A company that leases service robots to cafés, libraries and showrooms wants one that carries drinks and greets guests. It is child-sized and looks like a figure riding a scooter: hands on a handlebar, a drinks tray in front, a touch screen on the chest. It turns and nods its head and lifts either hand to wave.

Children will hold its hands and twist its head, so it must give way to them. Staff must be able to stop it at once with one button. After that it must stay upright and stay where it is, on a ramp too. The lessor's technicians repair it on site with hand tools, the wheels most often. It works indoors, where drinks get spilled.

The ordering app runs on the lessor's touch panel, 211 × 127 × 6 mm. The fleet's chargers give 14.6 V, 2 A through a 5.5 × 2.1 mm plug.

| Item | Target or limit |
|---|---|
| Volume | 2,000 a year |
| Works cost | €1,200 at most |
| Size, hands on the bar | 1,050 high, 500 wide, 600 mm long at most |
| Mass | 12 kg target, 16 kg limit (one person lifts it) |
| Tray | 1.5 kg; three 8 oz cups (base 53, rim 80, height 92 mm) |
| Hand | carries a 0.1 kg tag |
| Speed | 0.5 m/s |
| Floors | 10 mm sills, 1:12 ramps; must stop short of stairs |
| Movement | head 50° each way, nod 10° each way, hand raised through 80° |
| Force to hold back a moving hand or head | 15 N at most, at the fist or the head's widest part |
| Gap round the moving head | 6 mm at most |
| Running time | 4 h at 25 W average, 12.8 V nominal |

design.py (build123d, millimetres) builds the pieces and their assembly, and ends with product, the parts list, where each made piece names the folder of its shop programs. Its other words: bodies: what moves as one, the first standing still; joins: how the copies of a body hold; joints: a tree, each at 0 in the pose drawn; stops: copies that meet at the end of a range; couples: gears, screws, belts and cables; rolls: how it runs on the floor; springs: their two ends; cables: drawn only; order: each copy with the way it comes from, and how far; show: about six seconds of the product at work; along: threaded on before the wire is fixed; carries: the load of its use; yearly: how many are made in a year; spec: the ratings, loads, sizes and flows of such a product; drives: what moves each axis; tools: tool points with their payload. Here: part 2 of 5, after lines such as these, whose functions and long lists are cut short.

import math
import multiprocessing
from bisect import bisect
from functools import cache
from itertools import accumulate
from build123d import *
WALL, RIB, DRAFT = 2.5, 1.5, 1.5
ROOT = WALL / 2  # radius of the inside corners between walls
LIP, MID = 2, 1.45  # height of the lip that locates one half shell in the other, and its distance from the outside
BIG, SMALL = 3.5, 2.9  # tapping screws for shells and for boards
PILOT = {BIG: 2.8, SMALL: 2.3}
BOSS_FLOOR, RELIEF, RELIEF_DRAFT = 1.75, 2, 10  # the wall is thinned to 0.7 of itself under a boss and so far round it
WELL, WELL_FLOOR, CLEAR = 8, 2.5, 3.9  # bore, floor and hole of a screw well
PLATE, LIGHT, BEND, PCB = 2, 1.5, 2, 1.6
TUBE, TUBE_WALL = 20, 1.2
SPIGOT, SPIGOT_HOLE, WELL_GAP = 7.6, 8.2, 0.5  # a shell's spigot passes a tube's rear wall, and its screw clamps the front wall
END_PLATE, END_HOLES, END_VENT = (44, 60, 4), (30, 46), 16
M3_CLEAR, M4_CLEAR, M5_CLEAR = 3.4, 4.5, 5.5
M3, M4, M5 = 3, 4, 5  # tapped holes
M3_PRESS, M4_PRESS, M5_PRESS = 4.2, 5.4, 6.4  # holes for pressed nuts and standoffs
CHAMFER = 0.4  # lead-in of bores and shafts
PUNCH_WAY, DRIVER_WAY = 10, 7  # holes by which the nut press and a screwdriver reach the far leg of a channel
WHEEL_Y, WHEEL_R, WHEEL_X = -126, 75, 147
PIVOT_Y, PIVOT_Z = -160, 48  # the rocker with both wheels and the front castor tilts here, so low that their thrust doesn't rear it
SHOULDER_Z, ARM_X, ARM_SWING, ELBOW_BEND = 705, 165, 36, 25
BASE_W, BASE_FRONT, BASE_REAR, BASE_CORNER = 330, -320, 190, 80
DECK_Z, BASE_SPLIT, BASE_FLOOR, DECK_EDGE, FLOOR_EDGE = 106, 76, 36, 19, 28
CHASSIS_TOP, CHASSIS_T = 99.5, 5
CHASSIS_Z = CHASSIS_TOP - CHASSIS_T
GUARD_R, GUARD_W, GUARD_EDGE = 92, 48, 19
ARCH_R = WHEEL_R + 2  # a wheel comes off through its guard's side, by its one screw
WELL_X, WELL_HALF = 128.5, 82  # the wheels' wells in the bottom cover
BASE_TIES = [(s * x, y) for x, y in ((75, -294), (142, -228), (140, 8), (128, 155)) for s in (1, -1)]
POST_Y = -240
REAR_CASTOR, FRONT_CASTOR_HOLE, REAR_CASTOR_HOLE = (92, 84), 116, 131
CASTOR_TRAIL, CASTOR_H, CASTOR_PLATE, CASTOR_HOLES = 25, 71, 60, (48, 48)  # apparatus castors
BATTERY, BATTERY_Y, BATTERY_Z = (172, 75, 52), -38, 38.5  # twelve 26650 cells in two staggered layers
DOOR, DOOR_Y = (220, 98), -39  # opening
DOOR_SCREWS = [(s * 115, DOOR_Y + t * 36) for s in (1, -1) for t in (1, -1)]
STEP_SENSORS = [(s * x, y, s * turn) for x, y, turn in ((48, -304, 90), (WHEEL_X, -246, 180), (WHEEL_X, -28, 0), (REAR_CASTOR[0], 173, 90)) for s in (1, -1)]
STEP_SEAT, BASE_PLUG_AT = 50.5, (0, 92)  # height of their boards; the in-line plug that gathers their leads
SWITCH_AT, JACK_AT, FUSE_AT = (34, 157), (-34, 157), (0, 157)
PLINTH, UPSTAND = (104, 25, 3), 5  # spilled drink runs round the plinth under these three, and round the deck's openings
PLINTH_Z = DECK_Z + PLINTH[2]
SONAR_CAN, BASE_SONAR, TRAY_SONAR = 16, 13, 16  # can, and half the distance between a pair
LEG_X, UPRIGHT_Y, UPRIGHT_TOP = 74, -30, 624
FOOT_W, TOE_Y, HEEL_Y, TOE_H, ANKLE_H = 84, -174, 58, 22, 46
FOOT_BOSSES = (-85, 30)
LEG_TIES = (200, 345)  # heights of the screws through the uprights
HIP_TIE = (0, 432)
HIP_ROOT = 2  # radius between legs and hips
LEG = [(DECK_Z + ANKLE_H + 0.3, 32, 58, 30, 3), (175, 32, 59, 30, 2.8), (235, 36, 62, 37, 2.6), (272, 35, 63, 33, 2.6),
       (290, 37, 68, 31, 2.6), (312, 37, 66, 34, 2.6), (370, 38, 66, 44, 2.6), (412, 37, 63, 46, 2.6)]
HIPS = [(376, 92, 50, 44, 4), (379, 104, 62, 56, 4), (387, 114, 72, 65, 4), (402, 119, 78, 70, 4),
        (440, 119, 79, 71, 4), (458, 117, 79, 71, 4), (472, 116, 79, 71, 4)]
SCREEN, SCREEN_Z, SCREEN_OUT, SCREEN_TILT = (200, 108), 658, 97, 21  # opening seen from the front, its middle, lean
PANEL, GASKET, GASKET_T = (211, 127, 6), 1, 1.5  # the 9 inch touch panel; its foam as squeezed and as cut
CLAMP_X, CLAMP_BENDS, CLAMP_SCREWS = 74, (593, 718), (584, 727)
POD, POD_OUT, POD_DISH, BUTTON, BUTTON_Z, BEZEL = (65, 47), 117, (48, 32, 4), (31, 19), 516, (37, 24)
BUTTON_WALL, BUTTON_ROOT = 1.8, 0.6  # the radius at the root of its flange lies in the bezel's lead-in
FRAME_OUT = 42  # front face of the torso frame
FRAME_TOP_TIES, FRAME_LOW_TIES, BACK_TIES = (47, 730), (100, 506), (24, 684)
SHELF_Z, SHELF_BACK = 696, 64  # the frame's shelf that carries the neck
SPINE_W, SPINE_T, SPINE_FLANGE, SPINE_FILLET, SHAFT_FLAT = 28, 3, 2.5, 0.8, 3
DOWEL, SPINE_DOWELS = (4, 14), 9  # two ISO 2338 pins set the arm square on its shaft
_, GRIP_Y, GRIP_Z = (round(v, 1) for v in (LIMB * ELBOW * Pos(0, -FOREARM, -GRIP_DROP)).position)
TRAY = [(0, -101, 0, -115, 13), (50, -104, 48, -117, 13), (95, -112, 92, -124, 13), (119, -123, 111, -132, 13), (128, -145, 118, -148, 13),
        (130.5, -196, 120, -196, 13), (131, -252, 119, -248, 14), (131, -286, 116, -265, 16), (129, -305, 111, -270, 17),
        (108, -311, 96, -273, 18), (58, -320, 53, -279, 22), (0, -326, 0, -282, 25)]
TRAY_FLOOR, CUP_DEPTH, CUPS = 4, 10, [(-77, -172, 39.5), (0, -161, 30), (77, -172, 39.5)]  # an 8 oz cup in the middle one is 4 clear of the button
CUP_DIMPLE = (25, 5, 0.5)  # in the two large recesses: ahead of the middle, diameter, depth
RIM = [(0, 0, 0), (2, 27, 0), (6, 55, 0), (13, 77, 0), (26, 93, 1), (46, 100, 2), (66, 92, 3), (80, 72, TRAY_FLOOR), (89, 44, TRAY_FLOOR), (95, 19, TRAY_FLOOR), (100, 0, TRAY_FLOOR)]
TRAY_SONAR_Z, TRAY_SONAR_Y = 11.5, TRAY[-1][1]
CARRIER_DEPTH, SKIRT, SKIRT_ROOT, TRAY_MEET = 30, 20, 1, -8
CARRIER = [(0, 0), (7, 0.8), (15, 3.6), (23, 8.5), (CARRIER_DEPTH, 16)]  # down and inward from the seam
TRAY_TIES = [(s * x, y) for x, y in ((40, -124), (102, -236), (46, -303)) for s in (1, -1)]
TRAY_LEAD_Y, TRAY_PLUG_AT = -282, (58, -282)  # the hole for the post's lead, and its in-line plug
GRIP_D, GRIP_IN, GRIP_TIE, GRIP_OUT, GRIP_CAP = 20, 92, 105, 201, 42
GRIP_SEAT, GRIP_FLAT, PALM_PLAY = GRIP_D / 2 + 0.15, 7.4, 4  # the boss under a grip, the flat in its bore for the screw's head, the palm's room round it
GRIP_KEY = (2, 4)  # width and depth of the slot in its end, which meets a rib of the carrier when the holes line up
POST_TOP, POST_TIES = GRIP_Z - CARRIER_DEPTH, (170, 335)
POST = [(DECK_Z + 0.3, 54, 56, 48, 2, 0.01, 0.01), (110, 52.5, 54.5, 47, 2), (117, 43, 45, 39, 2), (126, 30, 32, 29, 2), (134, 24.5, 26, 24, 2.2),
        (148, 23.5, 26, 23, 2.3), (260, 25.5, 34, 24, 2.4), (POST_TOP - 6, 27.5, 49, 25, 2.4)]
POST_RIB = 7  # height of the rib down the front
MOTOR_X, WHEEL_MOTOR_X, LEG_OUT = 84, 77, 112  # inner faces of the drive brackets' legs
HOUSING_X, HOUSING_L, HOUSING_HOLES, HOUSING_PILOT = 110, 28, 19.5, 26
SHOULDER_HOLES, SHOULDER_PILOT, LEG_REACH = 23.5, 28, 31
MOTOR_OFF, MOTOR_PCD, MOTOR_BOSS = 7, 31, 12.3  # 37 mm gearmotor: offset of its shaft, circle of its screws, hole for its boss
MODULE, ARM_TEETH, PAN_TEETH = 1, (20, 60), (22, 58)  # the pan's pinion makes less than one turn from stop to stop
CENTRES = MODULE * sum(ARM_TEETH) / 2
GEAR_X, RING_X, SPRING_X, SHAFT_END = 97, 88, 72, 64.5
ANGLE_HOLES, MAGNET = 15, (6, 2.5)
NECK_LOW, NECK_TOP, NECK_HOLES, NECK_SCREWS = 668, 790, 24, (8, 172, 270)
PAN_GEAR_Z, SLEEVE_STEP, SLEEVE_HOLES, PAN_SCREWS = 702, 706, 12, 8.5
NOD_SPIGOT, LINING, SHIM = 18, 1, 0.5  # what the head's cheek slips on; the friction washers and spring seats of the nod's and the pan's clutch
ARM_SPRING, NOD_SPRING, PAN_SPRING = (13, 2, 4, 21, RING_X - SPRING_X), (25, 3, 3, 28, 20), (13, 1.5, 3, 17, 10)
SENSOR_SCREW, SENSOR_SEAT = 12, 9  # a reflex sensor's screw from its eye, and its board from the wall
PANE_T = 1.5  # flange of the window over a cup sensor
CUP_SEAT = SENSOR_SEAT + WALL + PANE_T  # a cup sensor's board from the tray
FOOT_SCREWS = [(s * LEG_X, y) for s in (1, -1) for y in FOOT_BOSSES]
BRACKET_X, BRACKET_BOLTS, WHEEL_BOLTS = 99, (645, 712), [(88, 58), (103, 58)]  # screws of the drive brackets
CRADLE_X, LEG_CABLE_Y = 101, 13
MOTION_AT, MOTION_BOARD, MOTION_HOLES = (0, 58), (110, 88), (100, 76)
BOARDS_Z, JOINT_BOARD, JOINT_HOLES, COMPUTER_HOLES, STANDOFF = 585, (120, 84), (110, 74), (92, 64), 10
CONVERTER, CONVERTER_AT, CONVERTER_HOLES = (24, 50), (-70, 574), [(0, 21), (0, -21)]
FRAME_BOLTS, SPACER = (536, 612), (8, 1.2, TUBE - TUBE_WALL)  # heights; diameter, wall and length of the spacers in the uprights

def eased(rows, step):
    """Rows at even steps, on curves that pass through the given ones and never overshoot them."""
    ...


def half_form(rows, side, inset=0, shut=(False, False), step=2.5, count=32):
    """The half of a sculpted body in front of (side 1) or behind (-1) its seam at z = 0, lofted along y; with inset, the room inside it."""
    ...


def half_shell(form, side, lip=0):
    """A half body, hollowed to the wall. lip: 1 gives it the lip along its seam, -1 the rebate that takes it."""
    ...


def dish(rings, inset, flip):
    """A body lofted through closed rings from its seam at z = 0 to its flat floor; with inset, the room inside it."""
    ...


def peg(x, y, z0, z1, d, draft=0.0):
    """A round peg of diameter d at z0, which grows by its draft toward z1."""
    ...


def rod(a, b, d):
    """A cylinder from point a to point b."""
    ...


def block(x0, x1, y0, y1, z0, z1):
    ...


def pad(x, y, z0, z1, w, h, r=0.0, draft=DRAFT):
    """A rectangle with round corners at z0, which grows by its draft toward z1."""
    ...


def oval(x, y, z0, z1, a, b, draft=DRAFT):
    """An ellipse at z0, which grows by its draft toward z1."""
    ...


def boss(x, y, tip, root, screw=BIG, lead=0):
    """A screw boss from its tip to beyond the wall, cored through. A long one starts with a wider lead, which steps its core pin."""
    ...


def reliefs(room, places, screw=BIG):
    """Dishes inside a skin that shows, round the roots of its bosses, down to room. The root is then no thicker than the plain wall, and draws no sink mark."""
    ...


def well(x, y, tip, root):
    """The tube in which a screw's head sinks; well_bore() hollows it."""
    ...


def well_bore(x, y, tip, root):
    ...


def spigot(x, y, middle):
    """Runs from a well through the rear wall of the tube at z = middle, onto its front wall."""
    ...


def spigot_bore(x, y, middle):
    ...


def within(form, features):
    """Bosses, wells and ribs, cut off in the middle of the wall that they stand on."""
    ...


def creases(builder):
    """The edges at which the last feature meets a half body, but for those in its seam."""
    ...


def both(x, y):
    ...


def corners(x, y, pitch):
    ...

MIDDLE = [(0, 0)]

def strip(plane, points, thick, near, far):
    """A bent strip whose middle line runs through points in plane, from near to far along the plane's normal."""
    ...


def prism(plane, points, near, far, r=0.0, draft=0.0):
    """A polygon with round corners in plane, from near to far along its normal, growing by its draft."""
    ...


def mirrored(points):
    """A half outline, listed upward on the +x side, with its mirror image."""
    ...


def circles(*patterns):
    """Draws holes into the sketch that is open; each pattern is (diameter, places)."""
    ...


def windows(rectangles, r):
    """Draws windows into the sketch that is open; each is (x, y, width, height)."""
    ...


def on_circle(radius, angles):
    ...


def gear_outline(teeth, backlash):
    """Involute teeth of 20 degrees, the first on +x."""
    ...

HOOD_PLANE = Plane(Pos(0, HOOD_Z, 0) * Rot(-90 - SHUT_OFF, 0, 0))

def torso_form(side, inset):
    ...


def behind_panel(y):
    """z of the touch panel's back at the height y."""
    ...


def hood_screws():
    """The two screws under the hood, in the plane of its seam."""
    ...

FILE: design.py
def hood_form(inset):
    """The back, seen from the hood's seam: x across, y rearward, z up."""
    return HOOD_PLANE.location.inverse() * torso_form(-1, inset)


def make_hood():
    with BuildPart() as hood:
        add(hood_form(0))
        add(hood_form(WALL), mode=Mode.SUBTRACT)
        split(bisect_by=Plane.XY)
        add(reliefs(hood_form(BOSS_FLOOR), hood_screws()), mode=Mode.SUBTRACT)
        add(within(hood_form(MID), [boss(x, y, 0, 45, BIG, 10) for x, y in hood_screws()]))
    return hood.part


def bezel_opening():
    return oval(0, 0, 2, -3, BUTTON[0] + 0.1, BUTTON[1] + 0.1, 1)


def bezel_lead_in():
    return oval(0, 0, BUTTON_ROOT - 3, -4, *BUTTON, 45)


def make_button_bezel():
    a, b = BEZEL
    with BuildPart() as bezel:
        add(oval(0, 0, 2, 0, a - 1.2, b - 1.2, 30))
        add(oval(0, 0, -3, 0, a - 3.05, b - 3.05, 1))
        add([bezel_opening(), bezel_lead_in()], mode=Mode.SUBTRACT)
    return bezel.part


def button_form(inset):
    a, b = BUTTON
    rims = [(a + 0.1, b + 0.1, 0), (a, b, 6.5 - inset / 3), (a - 5, b - 5, 8.5 - inset)]
    return Solid.make_loft([Wire(Edge.make_ellipse(u - inset, v - inset, Plane((0, 0, z)))) for u, v, z in rims], ruled=True)


def button_room():
    with BuildPart() as room:
        add(button_form(BUTTON_WALL))
        fillet(room.edges().filter_by(lambda e: e.is_closed).sort_by(Axis.Z)[1:], BUTTON_WALL / 2)
    return room.part


def make_chest_button():
    """Lit from behind; a capacitive sensor under its face feels the finger."""
    with BuildPart() as button:
        add(button_form(0))
        add(oval(0, 0, 1.5, 0, BUTTON[0] + 1.8, BUTTON[1] + 1.6))
        fillet(button.edges(Select.NEW).group_by(Axis.Z)[-1], BUTTON_ROOT)
        add(button_room(), mode=Mode.SUBTRACT)
    return button.part


GASKET_OUTLINE, GASKET_OPENING = (PANEL[0] - 2, PANEL[1] - 2, 2), (SCREEN[0], 116, 2)


def make_screen_gasket():
    # Foam tape between the touch panel and the chest
    with BuildPart() as gasket:
        with BuildSketch():
            RectangleRounded(*GASKET_OUTLINE)
            RectangleRounded(*GASKET_OPENING, mode=Mode.SUBTRACT)
        extrude(amount=GASKET_T)
    return gasket.part


def make_screen_clamp():
    # One of two straps behind the touch panel
    (low, top), ends, shift = CLAMP_BENDS, (CLAMP_SCREWS[0] - 5, CLAMP_SCREWS[1] + 5), LIGHT / 2 * math.tan(math.radians(SCREEN_TILT / 2))
    line = [(y - SCREEN_Z, behind_panel(at) - LIGHT / 2 - SCREEN_OUT) for y, at in ((ends[0], low), (low - shift, low), (top - shift, top), (ends[1], top))]
    with BuildPart() as clamp:
        add(strip(Plane.YZ, line, LIGHT, -6, 6))
        with Locations([(0, y - SCREEN_Z) for y in CLAMP_SCREWS]):
            Hole(CLEAR / 2)
    return clamp.part


# The frame's half outline and windows; its shelf's width, the lower edge of the shelf's lip, and the holes for neck and pan motor
FRAME_OUTLINE = [(108, 497), (108, 514), (88, 530), (88, 585), (111, 612), (111, 722), (56, 737), (39, 737), (39, 686)]
FRAME_WINDOWS = [(0, 521, 116, 30), (0, BOARDS_Z, 76, 62), (0, 652, 60, 36)]
SHELF_W, SHELF_LIP, NECK_CLEAR, PAN_BOSS = 72, 676, 40.4, 7.2


def converter_screws():
    return [(CONVERTER_AT[0] + x, CONVERTER_AT[1] + y) for x, y in CONVERTER_HOLES]


def make_torso_frame():
    """The upright panel with the neck's shelf; x across, y up, z forward."""
    panel, shelf, lip = FRAME_OUT - PLATE / 2, SHELF_Z - PLATE / 2, PLATE / 2 - SHELF_BACK
    with BuildPart() as frame:
        with BuildSketch(Plane.XY.offset(FRAME_OUT)) as outline:
            Polygon(*mirrored(FRAME_OUTLINE), align=None)
            fillet(outline.vertices(), 1.4)
        extrude(amount=-PLATE)
        add(strip(Plane.YZ, [(SHELF_LIP, panel), (shelf, panel), (shelf, lip), (SHELF_LIP, lip)], PLATE, -SHELF_W / 2, SHELF_W / 2))
        with BuildSketch(Plane.XY.offset(FRAME_OUT)):
            windows(FRAME_WINDOWS, 5)
            circles((CLEAR, both(*FRAME_TOP_TIES) + both(*FRAME_LOW_TIES)),
                    (M5_CLEAR, [p for y in FRAME_BOLTS for p in both(LEG_X, y)]),
                    (M4_CLEAR, [p for y in BRACKET_BOLTS for p in both(BRACKET_X, y)]),
                    (M3_PRESS, corners(0, BOARDS_Z, JOINT_HOLES) + corners(0, BOARDS_Z, COMPUTER_HOLES) + converter_screws()))
        extrude(amount=-PLATE, mode=Mode.SUBTRACT)
        with BuildSketch(Plane((0, SHELF_Z, 0), x_dir=(1, 0, 0), z_dir=(0, 1, 0))):  # the shelf
            circles((NECK_CLEAR, MIDDLE), (PAN_BOSS, [(0, CENTRES)]), (M3_PRESS, both(ANGLE_HOLES, CENTRES)),
                    (M3_CLEAR, on_circle(NECK_HOLES, NECK_SCREWS) + both(PAN_SCREWS, CENTRES)))
        extrude(amount=-PLATE, mode=Mode.SUBTRACT)
        with Locations([(x, y, lip) for x, y in both(*BACK_TIES)]):
            Hole(M3_PRESS / 2, PLATE)
    return frame.part


@cache
def legs_form(side, inset):
    leg = half_form(tuple(LEG), side, inset, (False, False), 5)
    return half_form(tuple(HIPS), side, inset, (True, False), 3, 48) + [Pos(s * LEG_X, 0, 0) * leg for s in (1, -1)]


def hip_blends(side):
    """The coves that round the creases between legs and hips; their edges sink into the skin"""
    body = legs_form(side, 0)
    leg, *hips = sorted((f for f in body.faces() if f.center().X > -1 and abs(f.center().Z) > 1 and 200 < f.center().Y < 460), key=lambda f: f.center().Y)
    crease, sections = Wire([e for e in leg.edges() if (e @ 0.5).Y > HIPS[0][0]]), []
    for k in range(25):
        p = crease @ (k / 24)
        a = leg.normal_at(p)
        b = min(hips, key=lambda f: f.distance_to(p)).normal_at(p)
        hub = p + (a + b) * (HIP_ROOT - 0.04) / (1 + a.dot(b))
        points = [*(hub - way.normalized() * HIP_ROOT for way in (a, a + b, b)), p - (a + b) * 0.4]
        start, middle, end, root = (Vector(q.X, q.Y, -side * 0.5) if k % 24 == 0 else q for q in points)
        sections.append(Wire([Edge.make_three_point_arc(start, middle, end), Edge.make_line(end, root), Edge.make_line(root, start)]))
    cove = Solid.make_loft(sections).split(Plane.XY, Keep.TOP if side > 0 else Keep.BOTTOM)
    return [cove, cove.mirror(Plane.YZ)]


def leg_ties():
    """x, y, the tip of the boss in front and the tip of the well behind; the uprights lie between."""
    return [*((x, y, TUBE / 2 - UPRIGHT_Y, -TUBE / 2 - WELL_GAP - UPRIGHT_Y) for up in LEG_TIES for x, y in both(LEG_X, up)), (*HIP_TIE, 54, 54)]


def make_legs_front():
    with BuildPart() as legs:
        add(half_shell(legs_form, 1, 1))
        add(hip_blends(1))
        add(reliefs(legs_form(1, BOSS_FLOOR), [tie[:2] for tie in leg_ties()]), mode=Mode.SUBTRACT)
        add(within(legs_form(1, MID), [boss(x, y, tip, tip + 32) for x, y, tip, _ in leg_ties()]))
    return legs.part


def legs_back_openings():
    return [well_bore(x, y, tip, -80) for x, y, _, tip in leg_ties()]


def make_legs_back():
    at_uprights = [p for up in LEG_TIES for p in both(LEG_X, up)]
    with BuildPart() as legs:
        add(half_shell(legs_form, -1, -1))
        add(hip_blends(-1))
        add(within(legs_form(-1, MID) + block(-90, 90, 180, 450, 0, 60), [well(x, y, tip, -80) for x, y, _, tip in leg_ties()]))
        add([spigot(x, y, -UPRIGHT_Y) for x, y in at_uprights])
        add([*legs_back_openings(), *(spigot_bore(x, y, -UPRIGHT_Y) for x, y in at_uprights)], mode=Mode.SUBTRACT)
    return legs.part


@cache
def foot_form(inset):
    """A shoe that stands on z = 0: flat toe, rising instep, level ankle."""
    top = ANKLE_H - inset
    with BuildPart() as foot:
        with BuildSketch(Plane.YZ) as side:
            Polygon((TOE_Y - 9, 0), (HEEL_Y + 9, 0), (HEEL_Y + 9, top), (-80, top), (TOE_Y - 9, TOE_H - 2 - inset), align=None)
            fillet([v for v in side.vertices() if v.X == -80], 90 - inset)
        extrude(amount=FOOT_W, both=True)
        add(pad(0, (TOE_Y + HEEL_Y) / 2, 0, 60, FOOT_W - 2 * inset, HEEL_Y - TOE_Y - 2 * inset, 14 - inset, -2), mode=Mode.INTERSECT)
        fillet([e for e in foot.edges() if min((e @ 0).Z, (e @ 1).Z) > 5 and (e @ 0).Y != (e @ 1).Y or (e @ 0.5).Z > 5 and not TOE_Y + 9 < (e @ 0.5).Y < HEEL_Y - 9 and abs((e @ 0.5).X) < 1], 8 - inset)
    return foot.part.solid()


def ankle_opening():
    return pad(0, -13, ANKLE_H - 8, ANKLE_H + 5, 40, 62, 8)


def make_foot():
    with BuildPart() as foot:
        add(foot_form(0))
        add([foot_form(WALL), *reliefs(foot_form(BOSS_FLOOR), [(0, y) for y in FOOT_BOSSES])], mode=Mode.SUBTRACT)
        add(within(foot_form(MID), [boss(0, y, 0, 50, BIG, 21) for y in FOOT_BOSSES]))
        add(ankle_opening(), mode=Mode.SUBTRACT)
    return foot.part


def square_tube(length, ties):
    """A steel tube along z with cross holes along y, as (height, diameter in the front wall)."""
    with BuildPart() as tube:
        with BuildSketch():
            RectangleRounded(TUBE, TUBE, 2 * TUBE_WALL)
            RectangleRounded(TUBE - 2 * TUBE_WALL, TUBE - 2 * TUBE_WALL, TUBE_WALL, mode=Mode.SUBTRACT)
        extrude(amount=length)
        with BuildSketch(Plane.XZ):
            circles(*((d, [(0, z)]) for z, d in ties))
        extrude(amount=TUBE, mode=Mode.SUBTRACT)
        with BuildSketch(Plane.XZ):
            circles((SPIGOT_HOLE, [(0, z) for z, _ in ties]))
        extrude(amount=-TUBE, mode=Mode.SUBTRACT)
    return tube.part


TUBE_FOOT = CHASSIS_TOP + END_PLATE[2]
UPRIGHT_L, POST_L = UPRIGHT_TOP - TUBE_FOOT, POST_TOP - END_PLATE[2] - TUBE_FOOT
UPRIGHT_HOLES = [*((z - TUBE_FOOT, CLEAR) for z in LEG_TIES), *((z - TUBE_FOOT, M5_CLEAR) for z in FRAME_BOLTS)]
POST_HOLES = [(z - TUBE_FOOT, CLEAR) for z in POST_TIES]


def make_upright():
    return square_tube(UPRIGHT_L, UPRIGHT_HOLES)


def make_post_tube():
    return square_tube(POST_L, POST_HOLES)


def round_tube(d, wall, length):
    with BuildPart() as tube:
        with BuildSketch():
            Circle(d / 2)
            Circle(d / 2 - wall, mode=Mode.SUBTRACT)
        extrude(amount=length)
    return tube.part


def make_spacer():
    # Keeps a frame bolt from crushing the upright
    return round_tube(*SPACER)


def make_end_plate():
    # Welded to the tubes' ends
    with BuildPart() as plate:
        with BuildSketch():
            RectangleRounded(*END_PLATE[:2], 6)
            Circle(END_VENT / 2, mode=Mode.SUBTRACT)
            with Locations(corners(0, 0, END_HOLES)):
                Circle(M4 / 2, mode=Mode.SUBTRACT)
        extrude(amount=END_PLATE[2])
    return plate.part


# Post: x across, y up from the floor, z forward from the tube's middle

def post_form(side, inset):
    rows = [(*row, *[0] * (9 - len(row)), POST_RIB * min(max((row[0] - 117) / 31, 0), 1)) for row in POST]
    return half_form(tuple(rows), side, inset, (False, False), 3, 48)


def make_post_front():
    low, high = POST_TIES
    with BuildPart() as post:
        add(half_shell(post_form, 1, 1))
        add(within(post_form(1, MID), [boss(0, low, TUBE / 2, 40), boss(0, high, TUBE / 2, 52, BIG, 13)]))
    return post.part


def post_back_openings():
    return [well_bore(0, y, -TUBE / 2 - WELL_GAP, -32) for y in POST_TIES]


def make_post_back():
    with BuildPart() as post:
        add(half_shell(post_form, -1, -1))
        add(within(post_form(-1, MID), [well(0, y, -TUBE / 2 - WELL_GAP, -32) for y in POST_TIES]))
        add([spigot(0, y, 0) for y in POST_TIES])
        add([*post_back_openings(), *(spigot_bore(0, y, 0) for y in POST_TIES)], mode=Mode.SUBTRACT)
    return post.part


# Tray and carrier: the product's x and y, with z = 0 at their seam

@cache
def tray_stations():
    """The outer edge, the floor's edge and the rim's height, at close steps all round."""
    rows = [*TRAY, *((-x, y, -u, v, h) for x, y, u, v, h in TRAY[-2:0:-1])]
    knots = [0, *accumulate(math.dist(a[:2], b[:2]) ** 0.8 for a, b in zip(rows, [*rows[1:], rows[0]]))]
    outer, inner = (Edge.make_spline(points, periodic=True, parameters=knots) for points in ([(x, y, 0) for x, y, *_ in rows], [row[2:] for row in rows]))
    at = lambda edge, k: Vector(edge.geom_adaptor().Value(knots[-1] * k / 140))
    return [(at(outer, k), at(inner, k)) for k in range(140)]


@cache
def tray_form(side, inset):
    """Side 1: the tray, over its rim and down to the floor. Side -1: the carrier below it."""
    if side > 0:
        rings = [[Vector(a.X + (b.X - a.X) * f / 100, a.Y + (b.Y - a.Y) * f / 100, low + (b.Z - low) * h / 100) for a, b in tray_stations()] for f, h, low in eased(RIM, 9)]
    else:
        middle = Vector(0, (TRAY[0][1] + TRAY[-1][1]) / 2, 0)
        rings = [[p + (middle - p) * (inward / 120) - Vector(0, 0, down) for p, _ in tray_stations()] for down, inward in eased(CARRIER, 2.5)]
    return dish(rings, inset, side)


def cup(x, y, r, more=0.0):
    """A recess in the tray's floor."""
    with BuildPart() as recess:
        add(peg(x, y, TRAY_FLOOR - CUP_DEPTH - more, TRAY_FLOOR + (-MID if more else 1), 2 * (r - 1.8 + more), 10))
        fillet(recess.edges().sort_by(Axis.Z)[0], 2 + more)
    return recess.part.solid()


def sensor_slot(x, y, z, way, turn=0, depth=4):
    """The window of a reflex sensor, through a wall whose outside is at z."""
    return Pos(x, y) * Rot(0, 0, turn) * pad(0, 0, z - way * depth, z + way, 4.2, 8.2, 1)


def tray_openings():
    floor, (ahead, d, depth) = TRAY_FLOOR - CUP_DEPTH, CUP_DIMPLE
    return [*(cup(*c) for c in CUPS), *(sensor_slot(x, y, floor, 1) for x, y, _ in CUPS), *(peg(x, y - ahead, floor - depth, floor + 1, d, 20) for x, y, _ in CUPS if x)]


def grip_notches():
    return [rod((s * 119, GRIP_Y, 0), (s * 140, GRIP_Y, 0), GRIP_D + 0.9) for s in (1, -1)]


def tray_sonar_bores():
    return [rod((x, TRAY_SONAR_Y - 12, TRAY_SONAR_Z), (x, TRAY_SONAR_Y + 16, TRAY_SONAR_Z), SONAR_CAN + 0.2) for x in (TRAY_SONAR, -TRAY_SONAR)]


def sonar_hood(x):
    """A low hood over one can of the ranger."""
    r = SONAR_CAN / 2 + 2
    with BuildPart() as hood:
        with BuildSketch(Plane(Pos(x, TRAY_SONAR_Y - 0.6, 0) * Rot(90 - 2, 0, 0))):
            with BuildLine():
                Polyline((r, TRAY_SONAR_Z + 0.4), (r + 0.5, -3), (-r - 0.5, -3), (-r, TRAY_SONAR_Z + 0.4))
                ThreePointArc((-r, TRAY_SONAR_Z + 0.4), (0, TRAY_SONAR_Z + r + 0.2), (r, TRAY_SONAR_Z + 0.4))
            make_face()
        extrude(amount=-20)
        split(bisect_by=Plane.XY)
    return hood.part.solid()


def make_tray():
    under = TRAY_FLOOR - CUP_DEPTH - WALL
    with BuildPart() as tray:
        add(half_shell(tray_form, 1, -1))
        add([sonar_hood(x) - tray_form(1, 0.7) for x in (TRAY_SONAR, -TRAY_SONAR)])
        add([cup(*c, WALL) for c in CUPS])
        add([boss(x, y - SENSOR_SCREW, under - CUP_SEAT, under + 1, SMALL) for x, y, _ in CUPS])
        add(within(tray_form(1, MID) + block(-110, 110, -310, -116, -15, 0), [boss(x, y, TRAY_MEET, 24) for x, y in TRAY_TIES]))
        add([*tray_openings(), *grip_notches(), *tray_sonar_bores()], mode=Mode.SUBTRACT)
    return tray.part


def make_sensor_window():
    # Bonded into a cup's slot from below, so that no spilled drink gets in; passes infrared
    with BuildPart() as pane:
        with BuildSketch():
            RectangleRounded(9, 13, 2)
        extrude(amount=PANE_T, taper=DRAFT)
        with BuildSketch(Plane.XY.offset(PANE_T)):
            RectangleRounded(4.15, 8.15, 1)
        extrude(amount=WALL, taper=0.6)
    return pane.part


# The carrier's ribs: along y as (x, from, to), across as y, their height and thickness at the top
CARRIER_RIBS, CROSS_RIBS, CARRIER_RIB = [(29.5, -276, -136), (-29.5, -276, -136), (0, -270, -196)], (-248.5, -231.5, -202), (20, 1.05)
SETTING_HOLE, SETTING_WASHER = 10, (20, 1.5)  # the carrier slides 3 each way on the post, so that the grips can be set under the fists


def carrier_openings():
    # Screw wells, the post's screws and the hole that passes the lead's plug
    floor = -CARRIER_DEPTH
    return [*(well_bore(x, y, TRAY_MEET, floor - 2) for x, y in TRAY_TIES), peg(0, TRAY_LEAD_Y, floor + 4, floor - 1, 18, 1),
            *(peg(x, y, floor + 4, floor - 1, SETTING_HOLE, 1) for x, y in corners(0, POST_Y, END_HOLES))]


def grip_saddles(s):
    """Two walls that cradle a grip's inner end and take its leverage off the screw's boss, and a rib that ties them to the side wall"""
    (_, thick), floor, seat = CARRIER_RIB, -CARRIER_DEPTH, 2 * GRIP_SEAT + 0.1
    with BuildPart() as saddles:
        add([pad(s * x, GRIP_Y + 5, -0.2, floor, thick, 64, 0, 0.52) for x in (GRIP_IN + GRIP_KEY[1] / 2, GRIP_TIE)])
        add(pad(s * (GRIP_IN + 22), GRIP_Y, -GRIP_SEAT - 2, floor, 40, thick, 0, 0.6))
        add([rod((s * GRIP_IN, GRIP_Y, 0), (s * GRIP_OUT, GRIP_Y, 0), seat), peg(s * GRIP_TIE, GRIP_Y, 0, floor, 5)], mode=Mode.SUBTRACT)
    return saddles.part.solids()


def make_carrier():
    floor, (high, thick) = -CARRIER_DEPTH, CARRIER_RIB
    skirt = lambda t: mirrored([(12 - t * 0.6, POST_Y - 70 + t), (34 - t, POST_Y - 26 + t * 0.3), (34 - t, POST_Y + 37 - t)])
    with BuildPart() as carrier:
        add(half_shell(tray_form, -1, 1))
        fillet(carrier.edges().filter_by_position(Axis.Z, floor + WALL - 0.1, floor + WALL + 0.1), WALL)
        add(prism(Plane.XY, skirt(0), floor - SKIRT, floor + 1, 12, 1) - prism(Plane.XY, skirt(1.8), floor - SKIRT, floor + 1, 10.2, -1))
        fillet(carrier.edges(Select.NEW), SKIRT_ROOT)
        add([pad(x, (y0 + y1) / 2, floor + high, floor + 1, thick, y1 - y0, 0, 0.6) for x, y0, y1 in CARRIER_RIBS])
        add([pad(0, y, floor + high - 0.5, floor + 1, 184, thick, 0, 0.6) for y in CROSS_RIBS])
        add([pad(x, y, -6, floor + 1, 12, 1.4, 0, 0.6) for x, y in both(GRIP_IN + GRIP_KEY[1] - 6.1, GRIP_Y)])  # the grips' keys
        add(within(tray_form(-1, MID), [*(well(x, y, TRAY_MEET, floor - 2) for x, y in TRAY_TIES), *(boss(x, y, -GRIP_SEAT, floor) for x, y in both(GRIP_TIE, GRIP_Y))]))
        add(within(tray_form(-1, MID), [*grip_saddles(1), *grip_saddles(-1)]))
        add([*carrier_openings(), *grip_notches()], mode=Mode.SUBTRACT)
    return carrier.part


GRIP_L = GRIP_OUT - GRIP_IN

def grip_blank():
    """A handlebar end with its domed cap; z runs outward from under the cap."""
    r, cap, taper = GRIP_D / 2, GRIP_CAP / 2, GRIP_L * math.tan(math.radians(0.55))
    with BuildPart() as grip:
        with BuildSketch(Plane.XZ):
            with BuildLine():
                Polyline((0, 4.2), (r - 1.6 - taper, 3.6), (r - 1.6, -GRIP_L), (r, -GRIP_L), (r + taper, 2.6), (cap - 3, 1.6), (cap - 2, 0), (cap, 0))
                RadiusArc((cap, 0), (cap - 3, 4), -4.4)
                TangentArc((0, 6.6), (cap - 3, 4), tangent=(1, 0))
                Line((0, 6.6), (0, 4.2))
            make_face()
        revolve(axis=Axis.Z)
        add(pad(-GRIP_FLAT - 2, 0, -GRIP_L, 5, 4, GRIP_D, 0, 0.55) & peg(0, 0, -GRIP_L, 5, GRIP_D - 1))  # the flat in the bore
        fillet([e for e in grip.edges() if all(p.Z > 2 and r / 2 < math.hypot(p.X, p.Y) < r + 2 for p in (e @ 0, e @ 1))], ROOT)  # where the tube meets the cap
        add(pad(-r, 0, GRIP_KEY[1] - GRIP_L, -GRIP_L - 1, 8, GRIP_KEY[0] - 0.3, 0, 6), mode=Mode.SUBTRACT)
    return grip.part


def make_grip():
    with BuildPart() as grip:
        add(grip_blank())
        with Locations(Pos(0, 0, GRIP_TIE - GRIP_OUT) * Rot(0, 90, 0)):
            Hole(CLEAR / 2)
        with Locations(Pos(GRIP_D / 2, 0, GRIP_TIE - GRIP_OUT) * Rot(0, 90, 0)):  # the screw's head passes the upper wall
            Hole(WELL / 2, GRIP_D / 4)
    return grip.part


# Base shells: the product's x and y, with z = 0 at their seam

def guard_form(s, inset):
    axle = WHEEL_R - BASE_SPLIT
    with BuildPart() as guard:
        add(rod((100, WHEEL_Y, axle), (200, WHEEL_Y, axle), 2 * (GUARD_R - inset)))
        add(pad(WHEEL_X, WHEEL_Y, -12, 100, GUARD_W + 1 - 2 * inset, 260, 0, -2), mode=Mode.INTERSECT)
        fillet(guard.edges().filter_by(GeomType.ELLIPSE), GUARD_EDGE - inset)
        split(bisect_by=Plane.XY)
    return guard.part.solid() if s > 0 else guard.part.solid().mirror(Plane.YZ)


@cache
def base_form(side, inset):
    """Side 1: the deck with the wheels' guards. Side -1: the bottom, with the wheels' wells."""
    height, edge = (DECK_Z - BASE_SPLIT, DECK_EDGE) if side > 0 else (BASE_SPLIT - BASE_FLOOR, FLOOR_EDGE)
    with BuildPart() as base:
        add(pad(0, (BASE_FRONT + BASE_REAR) / 2, 0, side * (height - inset), BASE_W - 2 * inset, BASE_REAR - BASE_FRONT - 2 * inset, BASE_CORNER - inset, -2))
        fillet(base.edges().group_by(Axis.Z)[-1 if side > 0 else 0], edge - inset)
        if side > 0:
            add([guard_form(s, inset) for s in (1, -1)])
            fillet(creases(base), ROOT + inset)
        else:
            add([pad(s * (WELL_X + 40), WHEEL_Y, 1, -50, 80 + 2 * inset, 2 * (WELL_HALF + inset), 6 + inset) for s in (1, -1)], mode=Mode.SUBTRACT)
            fillet(creases(base), ROOT + WALL - inset)
    return base.part.solid()


def base_notches(side):
    """The ranger's two openings, and the wheels' arches or the axles' passages."""
    near, far, d = (156, 180, 2 * ARCH_R) if side > 0 else (120, 134, 44)
    return [*(rod((x, BASE_FRONT - 5, 0), (x, BASE_FRONT + 8, 0), SONAR_CAN + 0.2) for x in (BASE_SONAR, -BASE_SONAR)),
            *(rod((s * near, WHEEL_Y, 0), (s * far, WHEEL_Y, 0), d) for s in (1, -1))]


def deck_windows():
    """Under the feet and the post, as (x, y, width, length, corner)."""
    return [*((s * LEG_X, -20, 47, 84, 6) for s in (1, -1)), (0, POST_Y - 6, 47, 75, 7)]


def deck_openings():
    # Under the feet and the post, and for switch, socket and fuse
    z0, z1, lift = CHASSIS_TOP - BASE_SPLIT - 1, DECK_Z - BASE_SPLIT + UPSTAND + 1, PLINTH[2]
    return [*(pad(x, y, z0, z1, *size) for x, y, *size in deck_windows()), pad(*SWITCH_AT, z0 + lift, z1, 19, 12.7, 0, 1),
            peg(*JACK_AT, z0 + lift, z1, 8.1, 1), peg(*FUSE_AT, z0 + lift, z1, 12.1, 1)]


def foot_holes():
    return [peg(x, y, CHASSIS_TOP - BASE_SPLIT, DECK_Z - BASE_SPLIT + 1, CLEAR, 1) for x, y in FOOT_SCREWS]


def plinth_form(inset):
    w, h, _ = PLINTH
    return pad(*FUSE_AT, PLINTH_Z - BASE_SPLIT - inset, CHASSIS_TOP - BASE_SPLIT + 2, w - 2 * inset, h - 2 * inset, 8 - inset, 15)


def make_base_cover():
    seat, top = CHASSIS_TOP - BASE_SPLIT, DECK_Z - BASE_SPLIT
    under = top - WALL
    with BuildPart() as cover:
        add(half_shell(base_form, 1, -1))
        add([plinth_form(0) - base_form(1, MID), *(pad(x, y, top + UPSTAND, top - 1, w + 3.6, h + 3.6, r + 1.8) for x, y, w, h, r in deck_windows())])
        fillet(cover.edges(Select.NEW), ROOT)
        add(plinth_form(WALL), mode=Mode.SUBTRACT)
        fillet(cover.edges(Select.LAST).group_by(Axis.Z)[-1], ROOT)
        add([peg(x, y, seat, under + 1, 7.5, 1) for x, y in FOOT_SCREWS])
        add([pad(x, y, seat, under + 1, w, h, 0, 1) for x, y, w, h in ((0, -190, 200, RIB), (0, -100, 200, RIB), (0, 34, 90, RIB), (56, -232, RIB, 70), (-56, -232, RIB, 70))])
        add(within(base_form(1, MID), [boss(x, y, 4, 32) for x, y in BASE_TIES]))
        add([*deck_openings(), *foot_holes(), *base_notches(1)], mode=Mode.SUBTRACT)
    return cover.part


def bottom_openings():
    # For the castors, the battery and the step sensors
    floor = BASE_FLOOR - BASE_SPLIT
    return [peg(0, POST_Y, floor + 22, floor - 1, FRONT_CASTOR_HOLE, 1), *(peg(x, y, floor + 22, floor - 1, REAR_CASTOR_HOLE - 1, 1) for x, y in both(*REAR_CASTOR)),
            pad(0, DOOR_Y, floor + 4, floor - 1, *DOOR, 6), *(sensor_slot(x, y, floor, -1, turn, 9) for x, y, turn in STEP_SENSORS)]


def bottom_bores():
    return [well_bore(x, y, 4, BASE_FLOOR - BASE_SPLIT - 2) for x, y in BASE_TIES]


def make_bottom_cover():
    floor = BASE_FLOOR - BASE_SPLIT
    inside = floor + WALL
    with BuildPart() as bottom:
        add(half_shell(base_form, -1, 1))
        add(within(base_form(-1, MID) + block(-155, 155, -305, 140, 0, 6), [well(x, y, 4, floor - 2) for x, y in BASE_TIES]))
        add(within(base_form(-1, MID), [Pos(x, y) * Rot(0, 0, turn) * boss(0, SENSOR_SCREW, STEP_SEAT - BASE_SPLIT, floor, SMALL) for x, y, turn in STEP_SENSORS]))
        add([peg(x, y, inside + 6, inside - 1, 6.6, 1) for x, y in DOOR_SCREWS])
        add([*bottom_openings(), *bottom_bores(), *base_notches(-1), *door_pilots()], mode=Mode.SUBTRACT)
    return bottom.part


def door_pilots():
    floor = BASE_FLOOR - BASE_SPLIT
    return [peg(x, y, floor + 10, floor - 1, PILOT[BIG] - 0.2, 0.55) for x, y in DOOR_SCREWS]


def make_battery_door():
    # Lies under the bottom, with a rim in its opening
    w, h = DOOR
    with BuildPart() as door:
        add(pad(0, 0, -WALL, 0, w + 26, h + 10, 8, 3))
        add(pad(0, 0, 4, -1, w - 1, h - 1, 5.5, 1) - pad(0, 0, 4, -1, w - 3.6, h - 3.6, 4.2, -1))
        with Locations([(x, y - DOOR_Y) for x, y in DOOR_SCREWS]):
            Hole(CLEAR / 2)
    return door.part


def rear_castor_screws():
    return [p for x, y in both(*REAR_CASTOR) for p in corners(x, y, CASTOR_HOLES)]


# The chassis' half outline, narrow beside the wheels' brackets; the grommet's hole, which passes the trunk's plug
CHASSIS_OUTLINE, GROMMET = [(62, -273), (110, -196), (110, -90), (125, -90), (125, 118), (58, 118), (44, 104)], 20
CHASSIS_WINDOW = (0, WHEEL_Y, 72, 44)  # saves weight over the motors' tails
# A pivot block's length, width and height; its bore, the places and depth of its two threads; its bushes' length
PIVOT_BLOCK, PIVOT_BORE, PIVOT_HOLES, PIVOT_THREAD, PIVOT_BUSH = (30.4, 16, 55), 10, 8, 9, 10
PIVOT_NOTCH = (2, 12)  # its outer end is cut back so far, from this height over the bore, for a pressed nut of the bracket to swing past
PIVOT_X, PIVOT_DROP = (WHEEL_MOTOR_X + PLATE + LEG_OUT) / 2, CHASSIS_Z - PIVOT_Z


def pivot_screws():
    return [(s * PIVOT_X + x, PIVOT_Y) for s in (1, -1) for x, _ in both(PIVOT_HOLES, 0)]


def make_chassis():
    """A closed plate over battery and board; z = 0 is its underside."""
    feet = [p for x, y in (*both(LEG_X, UPRIGHT_Y), (0, POST_Y)) for p in corners(x, y, END_HOLES)]
    with BuildPart() as chassis:
        with BuildSketch() as outline:
            Polygon(*mirrored(CHASSIS_OUTLINE), align=None)
            fillet(outline.vertices(), 6)
        extrude(amount=CHASSIS_T)
        with BuildSketch():
            windows([CHASSIS_WINDOW], 8)
            circles((M4_CLEAR, feet + pivot_screws()), (M4_PRESS, both(CRADLE_X, UPRIGHT_Y)), (M5_PRESS, rear_castor_screws()),
                    (M3_PRESS, corners(*MOTION_AT, MOTION_HOLES)), (CLEAR, FOOT_SCREWS), (GROMMET, [(LEG_X, LEG_CABLE_Y)]))
        extrude(amount=CHASSIS_T, mode=Mode.SUBTRACT)
    return chassis.part


def make_pivot_block():
    """Hangs under the chassis, between the legs of a wheel's bracket; the origin is on the rocker's axis."""
    length, _, _ = PIVOT_BLOCK
    with BuildPart() as pivot:
        with Locations((0, 0, PIVOT_DROP)):
            Box(*PIVOT_BLOCK, align=(Align.CENTER, Align.CENTER, Align.MAX))
        with Locations([Rot(0, s * 90, 0) * Pos(0, 0, length / 2) for s in (1, -1)]):
            CounterSinkHole(PIVOT_BORE / 2, PIVOT_BORE / 2 + CHAMFER, length / 2, 90)
        with Locations([(x, y, PIVOT_DROP) for x, y in both(PIVOT_HOLES, 0)]):
            Hole(M4 / 2, PIVOT_THREAD)
            Hole(3.3 / 2, PIVOT_THREAD + 2.5)
        with Locations((length / 2 - PIVOT_NOTCH[0], 0, PIVOT_NOTCH[1])):
            Box(*PIVOT_BLOCK, align=(Align.MIN, Align.CENTER, Align.MIN), mode=Mode.SUBTRACT)
    return pivot.part


# The rocker's half outline and thickness, and its flange's rear face and lower edge
ROCKER_OUTLINE, ROCKER_T, ROCKER_FACE, ROCKER_LOW = [(34, -274), (34, -238), (110, -190)], 3, -176, 50


def make_rocker():
    """Ties the two wheels' brackets to the front castor, so that all three keep their load on sills and ramps; z = 0 is the castor's plate."""
    half, flange, thick = ROCKER_OUTLINE[-1][0], ROCKER_FACE - ROCKER_T / 2, ROCKER_T
    with BuildPart() as rocker:
        with BuildSketch() as outline:
            Polygon(*mirrored([*ROCKER_OUTLINE, (half, flange - 6)]), align=None)
            fillet([v for v in outline.vertices() if v.Y < flange - 7], 6)
        extrude(amount=thick)
        add(strip(Plane.YZ, [(flange - 7, thick / 2), (flange, thick / 2), (flange, ROCKER_LOW - CASTOR_H)], thick, -half, half))
        with Locations(corners(0, POST_Y, CASTOR_HOLES)):
            Hole(M5_PRESS / 2)
        with BuildSketch(Plane.XZ.offset(-ROCKER_FACE)):
            circles((M4_CLEAR, [p for x, z in WHEEL_BOLTS for p in both(x, z - CASTOR_H)]))
        extrude(amount=thick, mode=Mode.SUBTRACT)
    return rocker.part


def make_battery_cradle():
    # Hangs under the chassis; z = 0 is the battery's underside
    x, y, top, low = BATTERY[0] / 2 + 1.25, BATTERY[1] / 2 + 1.25, CHASSIS_Z - BATTERY_Z - LIGHT / 2, -LIGHT / 2
    with BuildPart() as cradle:
        add(strip(Plane.XZ, [(-CRADLE_X - 7, top), (-x, top), (-x, low), (x, low), (x, top), (CRADLE_X + 7, top)], LIGHT, -16, 16))
        add(strip(Plane.YZ, [(BATTERY_Y - UPRIGHT_Y + u, v) for u, v in ((-y, 16), (-y, low), (y, low), (y, 16))], LIGHT, -12, 12))
        with Locations(both(CRADLE_X, 0)):
            Hole(M4_CLEAR / 2)
    return cradle.part


BATTERY_PAD, PAD_T, PAD_X = (14, 64, 2), 6, 43


def make_battery_pad():
    # Foam under the chassis, into which the cradle presses the battery
    with BuildPart() as foam:
        with BuildSketch():
            RectangleRounded(*BATTERY_PAD)
        extrude(amount=PAD_T)
    return foam.part


# Drives. Round pieces lie along z, which points outward

def drive_channel(motor_x, web, low, high, reach=LEG_REACH):
    """The channel of a drive bracket: x outward, y rearward from the axis, z up."""
    inner, outer, middle = motor_x + PLATE / 2 - BRACKET_X, LEG_OUT + PLATE / 2 - BRACKET_X, web + PLATE / 2
    return strip(Plane.XY, [(inner, reach), (inner, middle), (outer, middle), (outer, reach)], PLATE, low, high)


def motor_screws(angles):
    """Screws of a 37 mm gearmotor from its shaft: toward the gearbox's middle, and across."""
    return [(MOTOR_OFF + u, v) for u, v in on_circle(MOTOR_PCD / 2, angles)]


WHEEL_MOTOR_SCREWS, ARM_MOTOR_SCREWS = motor_screws((30, -30, 150, -150)), motor_screws((30, -30, 90, -90))
INNER_LEG, OUTER_LEG = Plane.YZ.offset(MOTOR_X - BRACKET_X), Plane.YZ.offset(LEG_OUT - BRACKET_X)


WHEEL_CHANNEL, PIVOT_SCREW = (-27, 11, 27), (8, 35, 6, 11)  # lower, upper and rear edge; ISO 7379 shoulder and thread, each with its length


@cache
def make_left_wheel_bracket():
    """y rearward and z up from the axle. The inner leg's upper edge stops the rocker against the chassis."""
    web, pivot, screws = ROCKER_FACE - WHEEL_Y, [(PIVOT_Y - WHEEL_Y, PIVOT_Z - WHEEL_R)], [(v, -u) for u, v in WHEEL_MOTOR_SCREWS]
    motor_leg = Plane.YZ.offset(WHEEL_MOTOR_X - BRACKET_X)
    with BuildPart() as bracket:
        add(drive_channel(WHEEL_MOTOR_X, web, *WHEEL_CHANNEL))
        with BuildSketch(OUTER_LEG):
            Circle(HOUSING_HOLES + 2)
        extrude(amount=PLATE)
        with BuildSketch(motor_leg, OUTER_LEG):  # eyes round the pivot
            circles((2 * PIVOT_SCREW[0], pivot))
        extrude(amount=PLATE)
        with BuildSketch(motor_leg):
            circles((MOTOR_BOSS, MIDDLE), (M3_CLEAR, screws), (PUNCH_WAY, both(HOUSING_HOLES, 0)), (PIVOT_SCREW[2] + 0.2, pivot))
        extrude(amount=PLATE, mode=Mode.SUBTRACT)
        with BuildSketch(OUTER_LEG):
            circles((HOUSING_PILOT + 0.2, MIDDLE), (M4_PRESS, both(HOUSING_HOLES, 0)), (DRIVER_WAY, screws[:2]), (PIVOT_SCREW[0] + 0.2, pivot))
        extrude(amount=PLATE, mode=Mode.SUBTRACT)
        with BuildSketch(Plane.XZ.offset(-web)):
            circles((M4_PRESS, [(x - BRACKET_X, z - WHEEL_R) for x, z in WHEEL_BOLTS]))
        extrude(amount=-PLATE, mode=Mode.SUBTRACT)
    return bracket.part


def make_right_wheel_bracket():
    return mirror(make_left_wheel_bracket(), Plane.YZ)


CLUTCH_SLOT, PINION_CUTAWAY = 18, (12, -52.5, 63, 50)  # ways in for the shaft and the pinion


@cache
def make_left_shoulder_bracket():
    """y rearward and z up from the shoulder's axis. The shaft drops into its two slots."""
    web = PLATE - FRAME_OUT
    with BuildPart() as bracket:
        add(drive_channel(MOTOR_X, web, -68, 22))
        with BuildSketch(INNER_LEG):
            SlotCenterPoint((0, 15), (0, 30), CLUTCH_SLOT)
            circles((MOTOR_BOSS, [(0, -CENTRES)]), (M3_CLEAR, [(v, -CENTRES - u) for u, v in ARM_MOTOR_SCREWS]),
                    (M3, both(ANGLE_HOLES, 0)), (PUNCH_WAY, both(SHOULDER_HOLES, 0)))
        extrude(amount=PLATE, mode=Mode.SUBTRACT)
        with BuildSketch(OUTER_LEG):
            SlotCenterPoint((0, 15), (0, 30), SHOULDER_PILOT + 0.2)
            windows([PINION_CUTAWAY], 4)
            circles((M4_PRESS, both(SHOULDER_HOLES, 0)))
        extrude(amount=PLATE, mode=Mode.SUBTRACT)
        with BuildSketch(Plane.XZ.offset(-web)):
            circles((M4_PRESS, [(0, z - SHOULDER_Z) for z in BRACKET_BOLTS]))
        extrude(amount=-PLATE, mode=Mode.SUBTRACT)
    return bracket.part


def make_right_shoulder_bracket():
    return mirror(make_left_shoulder_bracket(), Plane.YZ)


RACE_FLANGE, RACE_W, SHOULDER_RACE_W = 1.5, 7, 6
# (diameter, length) of the steps of each turned piece, from z = 0
HOUSING_STEPS = [(HOUSING_PILOT, 2.5), (46, 4), (28, 18.5)]
SHOULDER_HOUSING_STEPS = [(SHOULDER_PILOT, 2.5), (54, 4), (29, 18.5)]
NECK_HOUSING_STEPS = [(42, 20.5), (54, 4)]
SLEEVE_STEPS = [(25, 42), (32, NECK_TOP - SLEEVE_STEP)]
AXLE_STEPS = [(8, 8), (11, 2), (8, 46.3)]  # the washer seats on its end, and leaves the wheel and the bearings 0.3 of play
SHAFT_STEPS = [(8, 42.5), (12, 31), (14, 42)]  # no groove lies between the inner bearing and the arm
HUB_STEPS, HUB_CAP_STEPS = [(19, 6), (27, 4.5)], [(NOD_SPIGOT, LINING + PLATE + SHIM + NOD_SPRING[-1]), (27, 2.5)]
PIN_STEPS = [(4, 5), (7.96, 16.2)]
PINION_STEPS, PAN_PINION_STEPS = [(16, 6), (22, 9)], [(24, 9.5), (16.5, 3)]
PAN_HUB_STEPS, PAN_PINION_BORES = [(20, 1.5), (9.95, 4.3), (8, 12.7)], [(10, 3.5), (14, 9)]  # the pinion turns on the hub, with the spring in its recess
AXLE_X, SLEEVE_Z, HUB_X, PINION_X, PAN_HUB_Z = 100, 664, 25, 90.5, 699  # where each begins
PAN_SET_SCREW, PAN_SPRING_Z = 3.6, PAN_HUB_STEPS[0][1] + LINING + PAN_PINION_BORES[0][1]  # along the pan's hub
CLIP_GROOVE, SHAFT_GROOVE = (5.1, 0.8, 6), (44.4, 1.1, 11.5)  # near edge, width and diameter on the shoulder shaft: DIN 6799 and DIN 471
PAN_GROOVE = (PAN_SPRING_Z + PAN_SPRING[-1] + SHIM - 0.1, *CLIP_GROOVE[1:])
RING_GROOVE = (2.5, 1.3, 23.9)  # near edge, width and diameter on the sleeve
BEARING_D, SHOULDER_BEARING_D, NECK_BEARING_D = 21.99, 23.99, 36.99  # M7 seats for F608, F6901 and F6805 bearings
SLEEVE_BORE, MOTOR_SHAFT, PAN_SHAFT, HUB_CAP_BORE = 16, 6, 4, 6.2
SLEEVE_FLATS, SLEEVE_THREAD, YOKE_HOLES = (28, 4.5), 8, on_circle(SLEEVE_HOLES, (45, 135, 225, 315))  # flats: across and high
AXLE_FLAT, STUB_FLAT, AXLE_THREAD, HUB_SCREW = HOUSING_X + HOUSING_L - AXLE_X, 7, 11, 3  # the shoulders of the axle's flats; the set screw's place along the hub
SPINE_HOLES = [ARM_X - SHAFT_END + t * SPINE_DOWELS for t in (1, -1)]
SPINE_FLAT = (ARM_X - SPINE_W / 2 - 0.5 - SHAFT_END, sum(length for _, length in SHAFT_STEPS))
CROSS_PIN, CROSS_PIN_X = (4, 20), 93.2  # ISO 2338; by it the clutch ring turns the shaft


def length_of(steps):
    return sum(length for _, length in steps)


def stepped(steps, bore=0.0):
    """Corners (radius, z) of a stepped shaft, chamfered at both ends."""
    ends = [0, *accumulate(length for _, length in steps)]
    corners = [(d / 2, z) for (d, _), z0, z1 in zip(steps, ends, ends[1:]) for z in (z0, z1)]
    (r0, _), (r1, top) = corners[0], corners[-1]
    inside = [(bore / 2 + CHAMFER, top), (bore / 2, top - CHAMFER), (bore / 2, CHAMFER), (bore / 2 + CHAMFER, 0)] if bore > 10 else [(bore / 2, top), (bore / 2, 0)]
    return [(r0 - CHAMFER, 0), (r0, CHAMFER), *corners[1:-1], (r1, top - CHAMFER), (r1 - CHAMFER, top), *inside]


def cross_hole(z, d):
    """The place of a hole that is drilled toward the axis from +x, at z, on the diameter d."""
    return Pos(d / 2, 0, z) * Rot(0, 90, 0)


def flanged_housing(steps, bore, screws):
    """Takes two flanged bearings in one bore."""
    with BuildPart() as part:
        with BuildSketch(Plane.XZ):
            Polygon(*stepped(steps, bore), align=None)
        revolve(axis=Axis.Z)
        with PolarLocations(screws, 2):
            Hole(M4_CLEAR / 2)
    return part.part


def make_bearing_housing():
    return flanged_housing(HOUSING_STEPS, BEARING_D, HOUSING_HOLES)


def make_shoulder_housing():
    return flanged_housing(SHOULDER_HOUSING_STEPS, SHOULDER_BEARING_D, SHOULDER_HOLES)


def make_neck_housing():
    """Takes two F6805 bearings in one bore."""
    with BuildPart() as housing:
        with BuildSketch(Plane.XZ):
            Polygon(*stepped(NECK_HOUSING_STEPS, NECK_BEARING_D), align=None)
        revolve(axis=Axis.Z)
        with Locations(on_circle(NECK_HOLES, NECK_SCREWS)):
            Hole(M3 / 2)
    return housing.part


def make_neck_sleeve():
    (near, width, d), (across, high), (outer, _) = RING_GROOVE, SLEEVE_FLATS, SLEEVE_STEPS[1]
    with BuildPart() as sleeve:
        with BuildSketch(Plane.XZ):
            Polygon(*stepped(SLEEVE_STEPS, SLEEVE_BORE), align=None)
            with Locations((d / 2, near)):  # groove for a DIN 471 ring
                Rectangle(d, width, align=Align.MIN, mode=Mode.SUBTRACT)
        revolve(axis=Axis.Z)
        with BuildSketch(Plane.XY.offset(SLEEVE_STEP - SLEEVE_Z)):  # flats that the gear drives
            with PolarLocations(across / 2, 2):
                Rectangle(outer, outer, align=(Align.MIN, Align.CENTER))
        extrude(amount=high, mode=Mode.SUBTRACT)
        with Locations([(x, y, NECK_TOP - SLEEVE_Z) for x, y in YOKE_HOLES]):
            Hole(M3 / 2, SLEEVE_THREAD)
            Hole(2.5 / 2, SLEEVE_THREAD + 2)
    return sleeve.part


def make_axle():
    """The coupling drives the flat on its stub, and its long flat drives the wheel."""
    top, (d, _) = length_of(AXLE_STEPS), AXLE_STEPS[0]
    with BuildPart() as axle:
        with BuildSketch(Plane.XZ):
            Polygon(*stepped(AXLE_STEPS), align=None)
        revolve(axis=Axis.Z)
        with Locations((0, 0, top)):
            Hole(M4 / 2, AXLE_THREAD)
            Hole(3.3 / 2, AXLE_THREAD + 2.5)
        with BuildSketch(Plane.XZ):
            for start, end in ((0, STUB_FLAT), (AXLE_FLAT, top)):
                with Locations((SHAFT_FLAT, start)):
                    Rectangle(d, end - start, align=Align.MIN)
        extrude(amount=d, both=True, mode=Mode.SUBTRACT)
    return axle.part


def make_shoulder_shaft():
    (head, _), (start, end) = SHAFT_STEPS[-1], SPINE_FLAT
    with BuildPart() as shaft:
        with BuildSketch(Plane.XZ):
            Polygon(*stepped(SHAFT_STEPS), align=None)
            for near, width, d in (CLIP_GROOVE, SHAFT_GROOVE):
                with Locations((d / 2, near)):
                    Rectangle(d, width, align=Align.MIN, mode=Mode.SUBTRACT)
        revolve(axis=Axis.Z)
        with BuildSketch(Plane.XZ), Locations((SHAFT_FLAT, start)):  # flat for the spine
            Rectangle(head, end - start, align=Align.MIN)
        extrude(amount=head, both=True, mode=Mode.SUBTRACT)
        with Locations(cross_hole(ARM_X - SHAFT_END, head)):
            Hole(M5 / 2)
        with Locations([cross_hole(z, head) for z in SPINE_HOLES]):
            Hole(DOWEL[0] / 2)
        with Locations(cross_hole(CROSS_PIN_X - SHAFT_END, head)):
            Hole(CROSS_PIN[0] / 2)
    return shaft.part


PINION_PLAY, GEAR_PLAY = 0.08, 0.15  # backlash


def make_shoulder_pinion():
    (hub, low), (_, width) = PINION_STEPS
    with BuildPart() as gear:
        with BuildSketch():
            Circle(hub / 2)
        extrude(amount=low)
        chamfer(gear.edges().sort_by(Axis.Z)[0], CHAMFER)
        extrude(gear_outline(ARM_TEETH[0], PINION_PLAY).moved(Pos(0, 0, low)), width, dir=(0, 0, 1))
        Hole(MOTOR_SHAFT / 2)
        with Locations(cross_hole(low / 2, hub)):  # set screw
            Hole(M4 / 2, hub / 2)
    return gear.part


def make_pan_hub():
    """Fast on the motor's shaft, it drives the pinion through a friction washer, which slips at 0.29 N m: 0.75 N m at a held or twisted head."""
    (near, width, d), (journal, _) = PAN_GROOVE, PAN_HUB_STEPS[1]
    with BuildPart() as hub:
        with BuildSketch(Plane.XZ):
            Polygon(*stepped(PAN_HUB_STEPS, PAN_SHAFT), align=None)
            with Locations((d / 2, near)):  # groove for a DIN 6799 clip
                Rectangle(d, width, align=Align.MIN, mode=Mode.SUBTRACT)
        revolve(axis=Axis.Z)
        with Locations(cross_hole(PAN_SET_SCREW, journal)):
            Hole(M3 / 2, journal / 2)
    return hub.part


def make_pan_pinion():
    """Stays in mesh when its clutch slips, so its magnet still tells the head's angle."""
    ((_, width), (neck, high)), ((bore, _), (recess, deep)) = PAN_PINION_STEPS, PAN_PINION_BORES
    with BuildPart() as gear:
        extrude(gear_outline(PAN_TEETH[0], PINION_PLAY), width, dir=(0, 0, 1))
        with BuildSketch(Plane.XY.offset(width)):
            Circle(neck / 2)
        extrude(amount=high)
        chamfer(gear.edges().sort_by(Axis.Z)[-1], CHAMFER)
        with Locations((0, 0, width + high)):
            CounterBoreHole(bore / 2, recess / 2, deep)
        with Locations(Rot(180, 0, 0)):
            CounterSinkHole(bore / 2, bore / 2 + CHAMFER, 1, 90)
    return gear.part


MAGNET_CAP = (8.2, 1.2)  # height of the magnet's seat over the pinion's teeth, and wall


def magnet_cap_room():
    high, wall = MAGNET_CAP
    return peg(0, 0, 0, high - wall, PAN_PINION_STEPS[1][0] + 0.2, -1)


def make_magnet_cap():
    """Bonded on the pan pinion's neck, it carries the magnet over the clutch."""
    high, wall = MAGNET_CAP
    with BuildPart() as cap:
        add([peg(0, 0, 0, high, PAN_PINION_STEPS[1][0] + 0.2 + 2 * wall, -1), peg(0, 0, high, high + 1, MAGNET[0] + 0.1 + 2 * wall, -1)])
        add([magnet_cap_room(), peg(0, 0, high, high + 2, MAGNET[0] + 0.1, 1)], mode=Mode.SUBTRACT)
    return cap.part


GEAR_W, GEAR_WEB, GEAR_RIBS, DETENT_PLAY = 8, 3, 8, 0.02
GATE_RELIEF = (15, 0.6)  # a recess in the clutch ring clears the gate's mark on the gear's hub
DETENTS, DETENT_R, DETENT = 24, 24, (4, 0.4, 0.6, 14)  # a ramp's length along the radius, its crest, its height, the slope of its flanks


def detents(z, more=0.0):
    """A crown of low, dry ramps by which the gear drives the clutch ring. They ride out at 2.7 to 3 N m and drop in again every 15 degrees;
    in between they drag with 1.5 N m on average, more than the 1.1 N m of a laden arm, so a tripped arm stops at the next one."""
    length, crest, high, slope = DETENT
    foot = crest + 2 * (high + more) / math.tan(math.radians(slope))
    ramp = Solid.make_loft([Wire.make_rect(length + 20 * more - up, width, Plane((DETENT_R, 0, z + up))) for width, up in ((foot, 0), (crest, high + more))], ruled=True)
    return [ramp.rotate(Axis.Z, 360 * k / DETENTS) for k in range(DETENTS)]


def make_shoulder_gear():
    with BuildPart() as gear:
        extrude(gear_outline(ARM_TEETH[1], GEAR_PLAY), GEAR_W, dir=(0, 0, 1))
        add(peg(0, 0, GEAR_WEB, GEAR_W, 53, 2), mode=Mode.SUBTRACT)
        add(peg(0, 0, 10, 2, 13, 1))
        rib = pad(16.5, 0, GEAR_W - 0.3, GEAR_WEB - 1, 21.4, 1.8, 0, 1)
        with PolarLocations(0, GEAR_RIBS):  # they carry the spring's push from the ramps to the hub
            add(rib)
        add([peg(0, 0, 0, 10, 8.1), *detents(0, DETENT_PLAY)], mode=Mode.SUBTRACT)
    return gear.part


def clutch_ring_room():
    """The bore, and the blind slot that slides on the cross pin and keeps it in."""
    # Slot, bore and the gear's hub are greased, so that the ring slides under torque; the ramps stay dry
    face, (d, length) = GEAR_X - RING_X, CROSS_PIN
    return peg(0, 0, 0, face, 8.08, 0.6) + pad(0, 0, CROSS_PIN_X - RING_X - d / 2 - 0.3, face, length + 1, d + 0.1, 0.5, 0.6)


def gate_relief():
    face, (d, depth) = GEAR_X - RING_X, GATE_RELIEF
    return peg(0, 0, face - depth, face, d, 30)


def make_clutch_ring():
    """The arm has no hard stop: past the clutch's torque it gives way, all round if need be."""
    face, rim = GEAR_X - RING_X, DETENT_R + DETENT[0] / 2 + 0.5
    rib = pad(rim / 2 + 2, 0, 1, face - 1, rim - 6, RIB, 0, 2) & prism(Plane.XZ, [(0, 0), (rim, face - RIB - 0.3), (rim, face), (0, face)], -RIB, RIB)
    with BuildPart() as ring:
        add(peg(0, 0, face, face - RIB, 2 * rim, -2))
        add(pad(0, 0, 1.2, face - 1, 24.6, 9, 3))
        add([peg(0, 0, 0, face - 1, 13.4, 1.5), *detents(face)])
        with PolarLocations(0, 6):
            add(rib)
        add([clutch_ring_room(), gate_relief()], mode=Mode.SUBTRACT)
    return ring.part


def coil(outside, wire, active, free, fitted):
    # A coil is drawn as the tube that it fills
    return round_tube(outside, wire, fitted)


def make_clutch_spring():
    return coil(*ARM_SPRING)


def make_nod_spring():
    return coil(*NOD_SPRING)


def make_pan_spring():
    return coil(*PAN_SPRING)
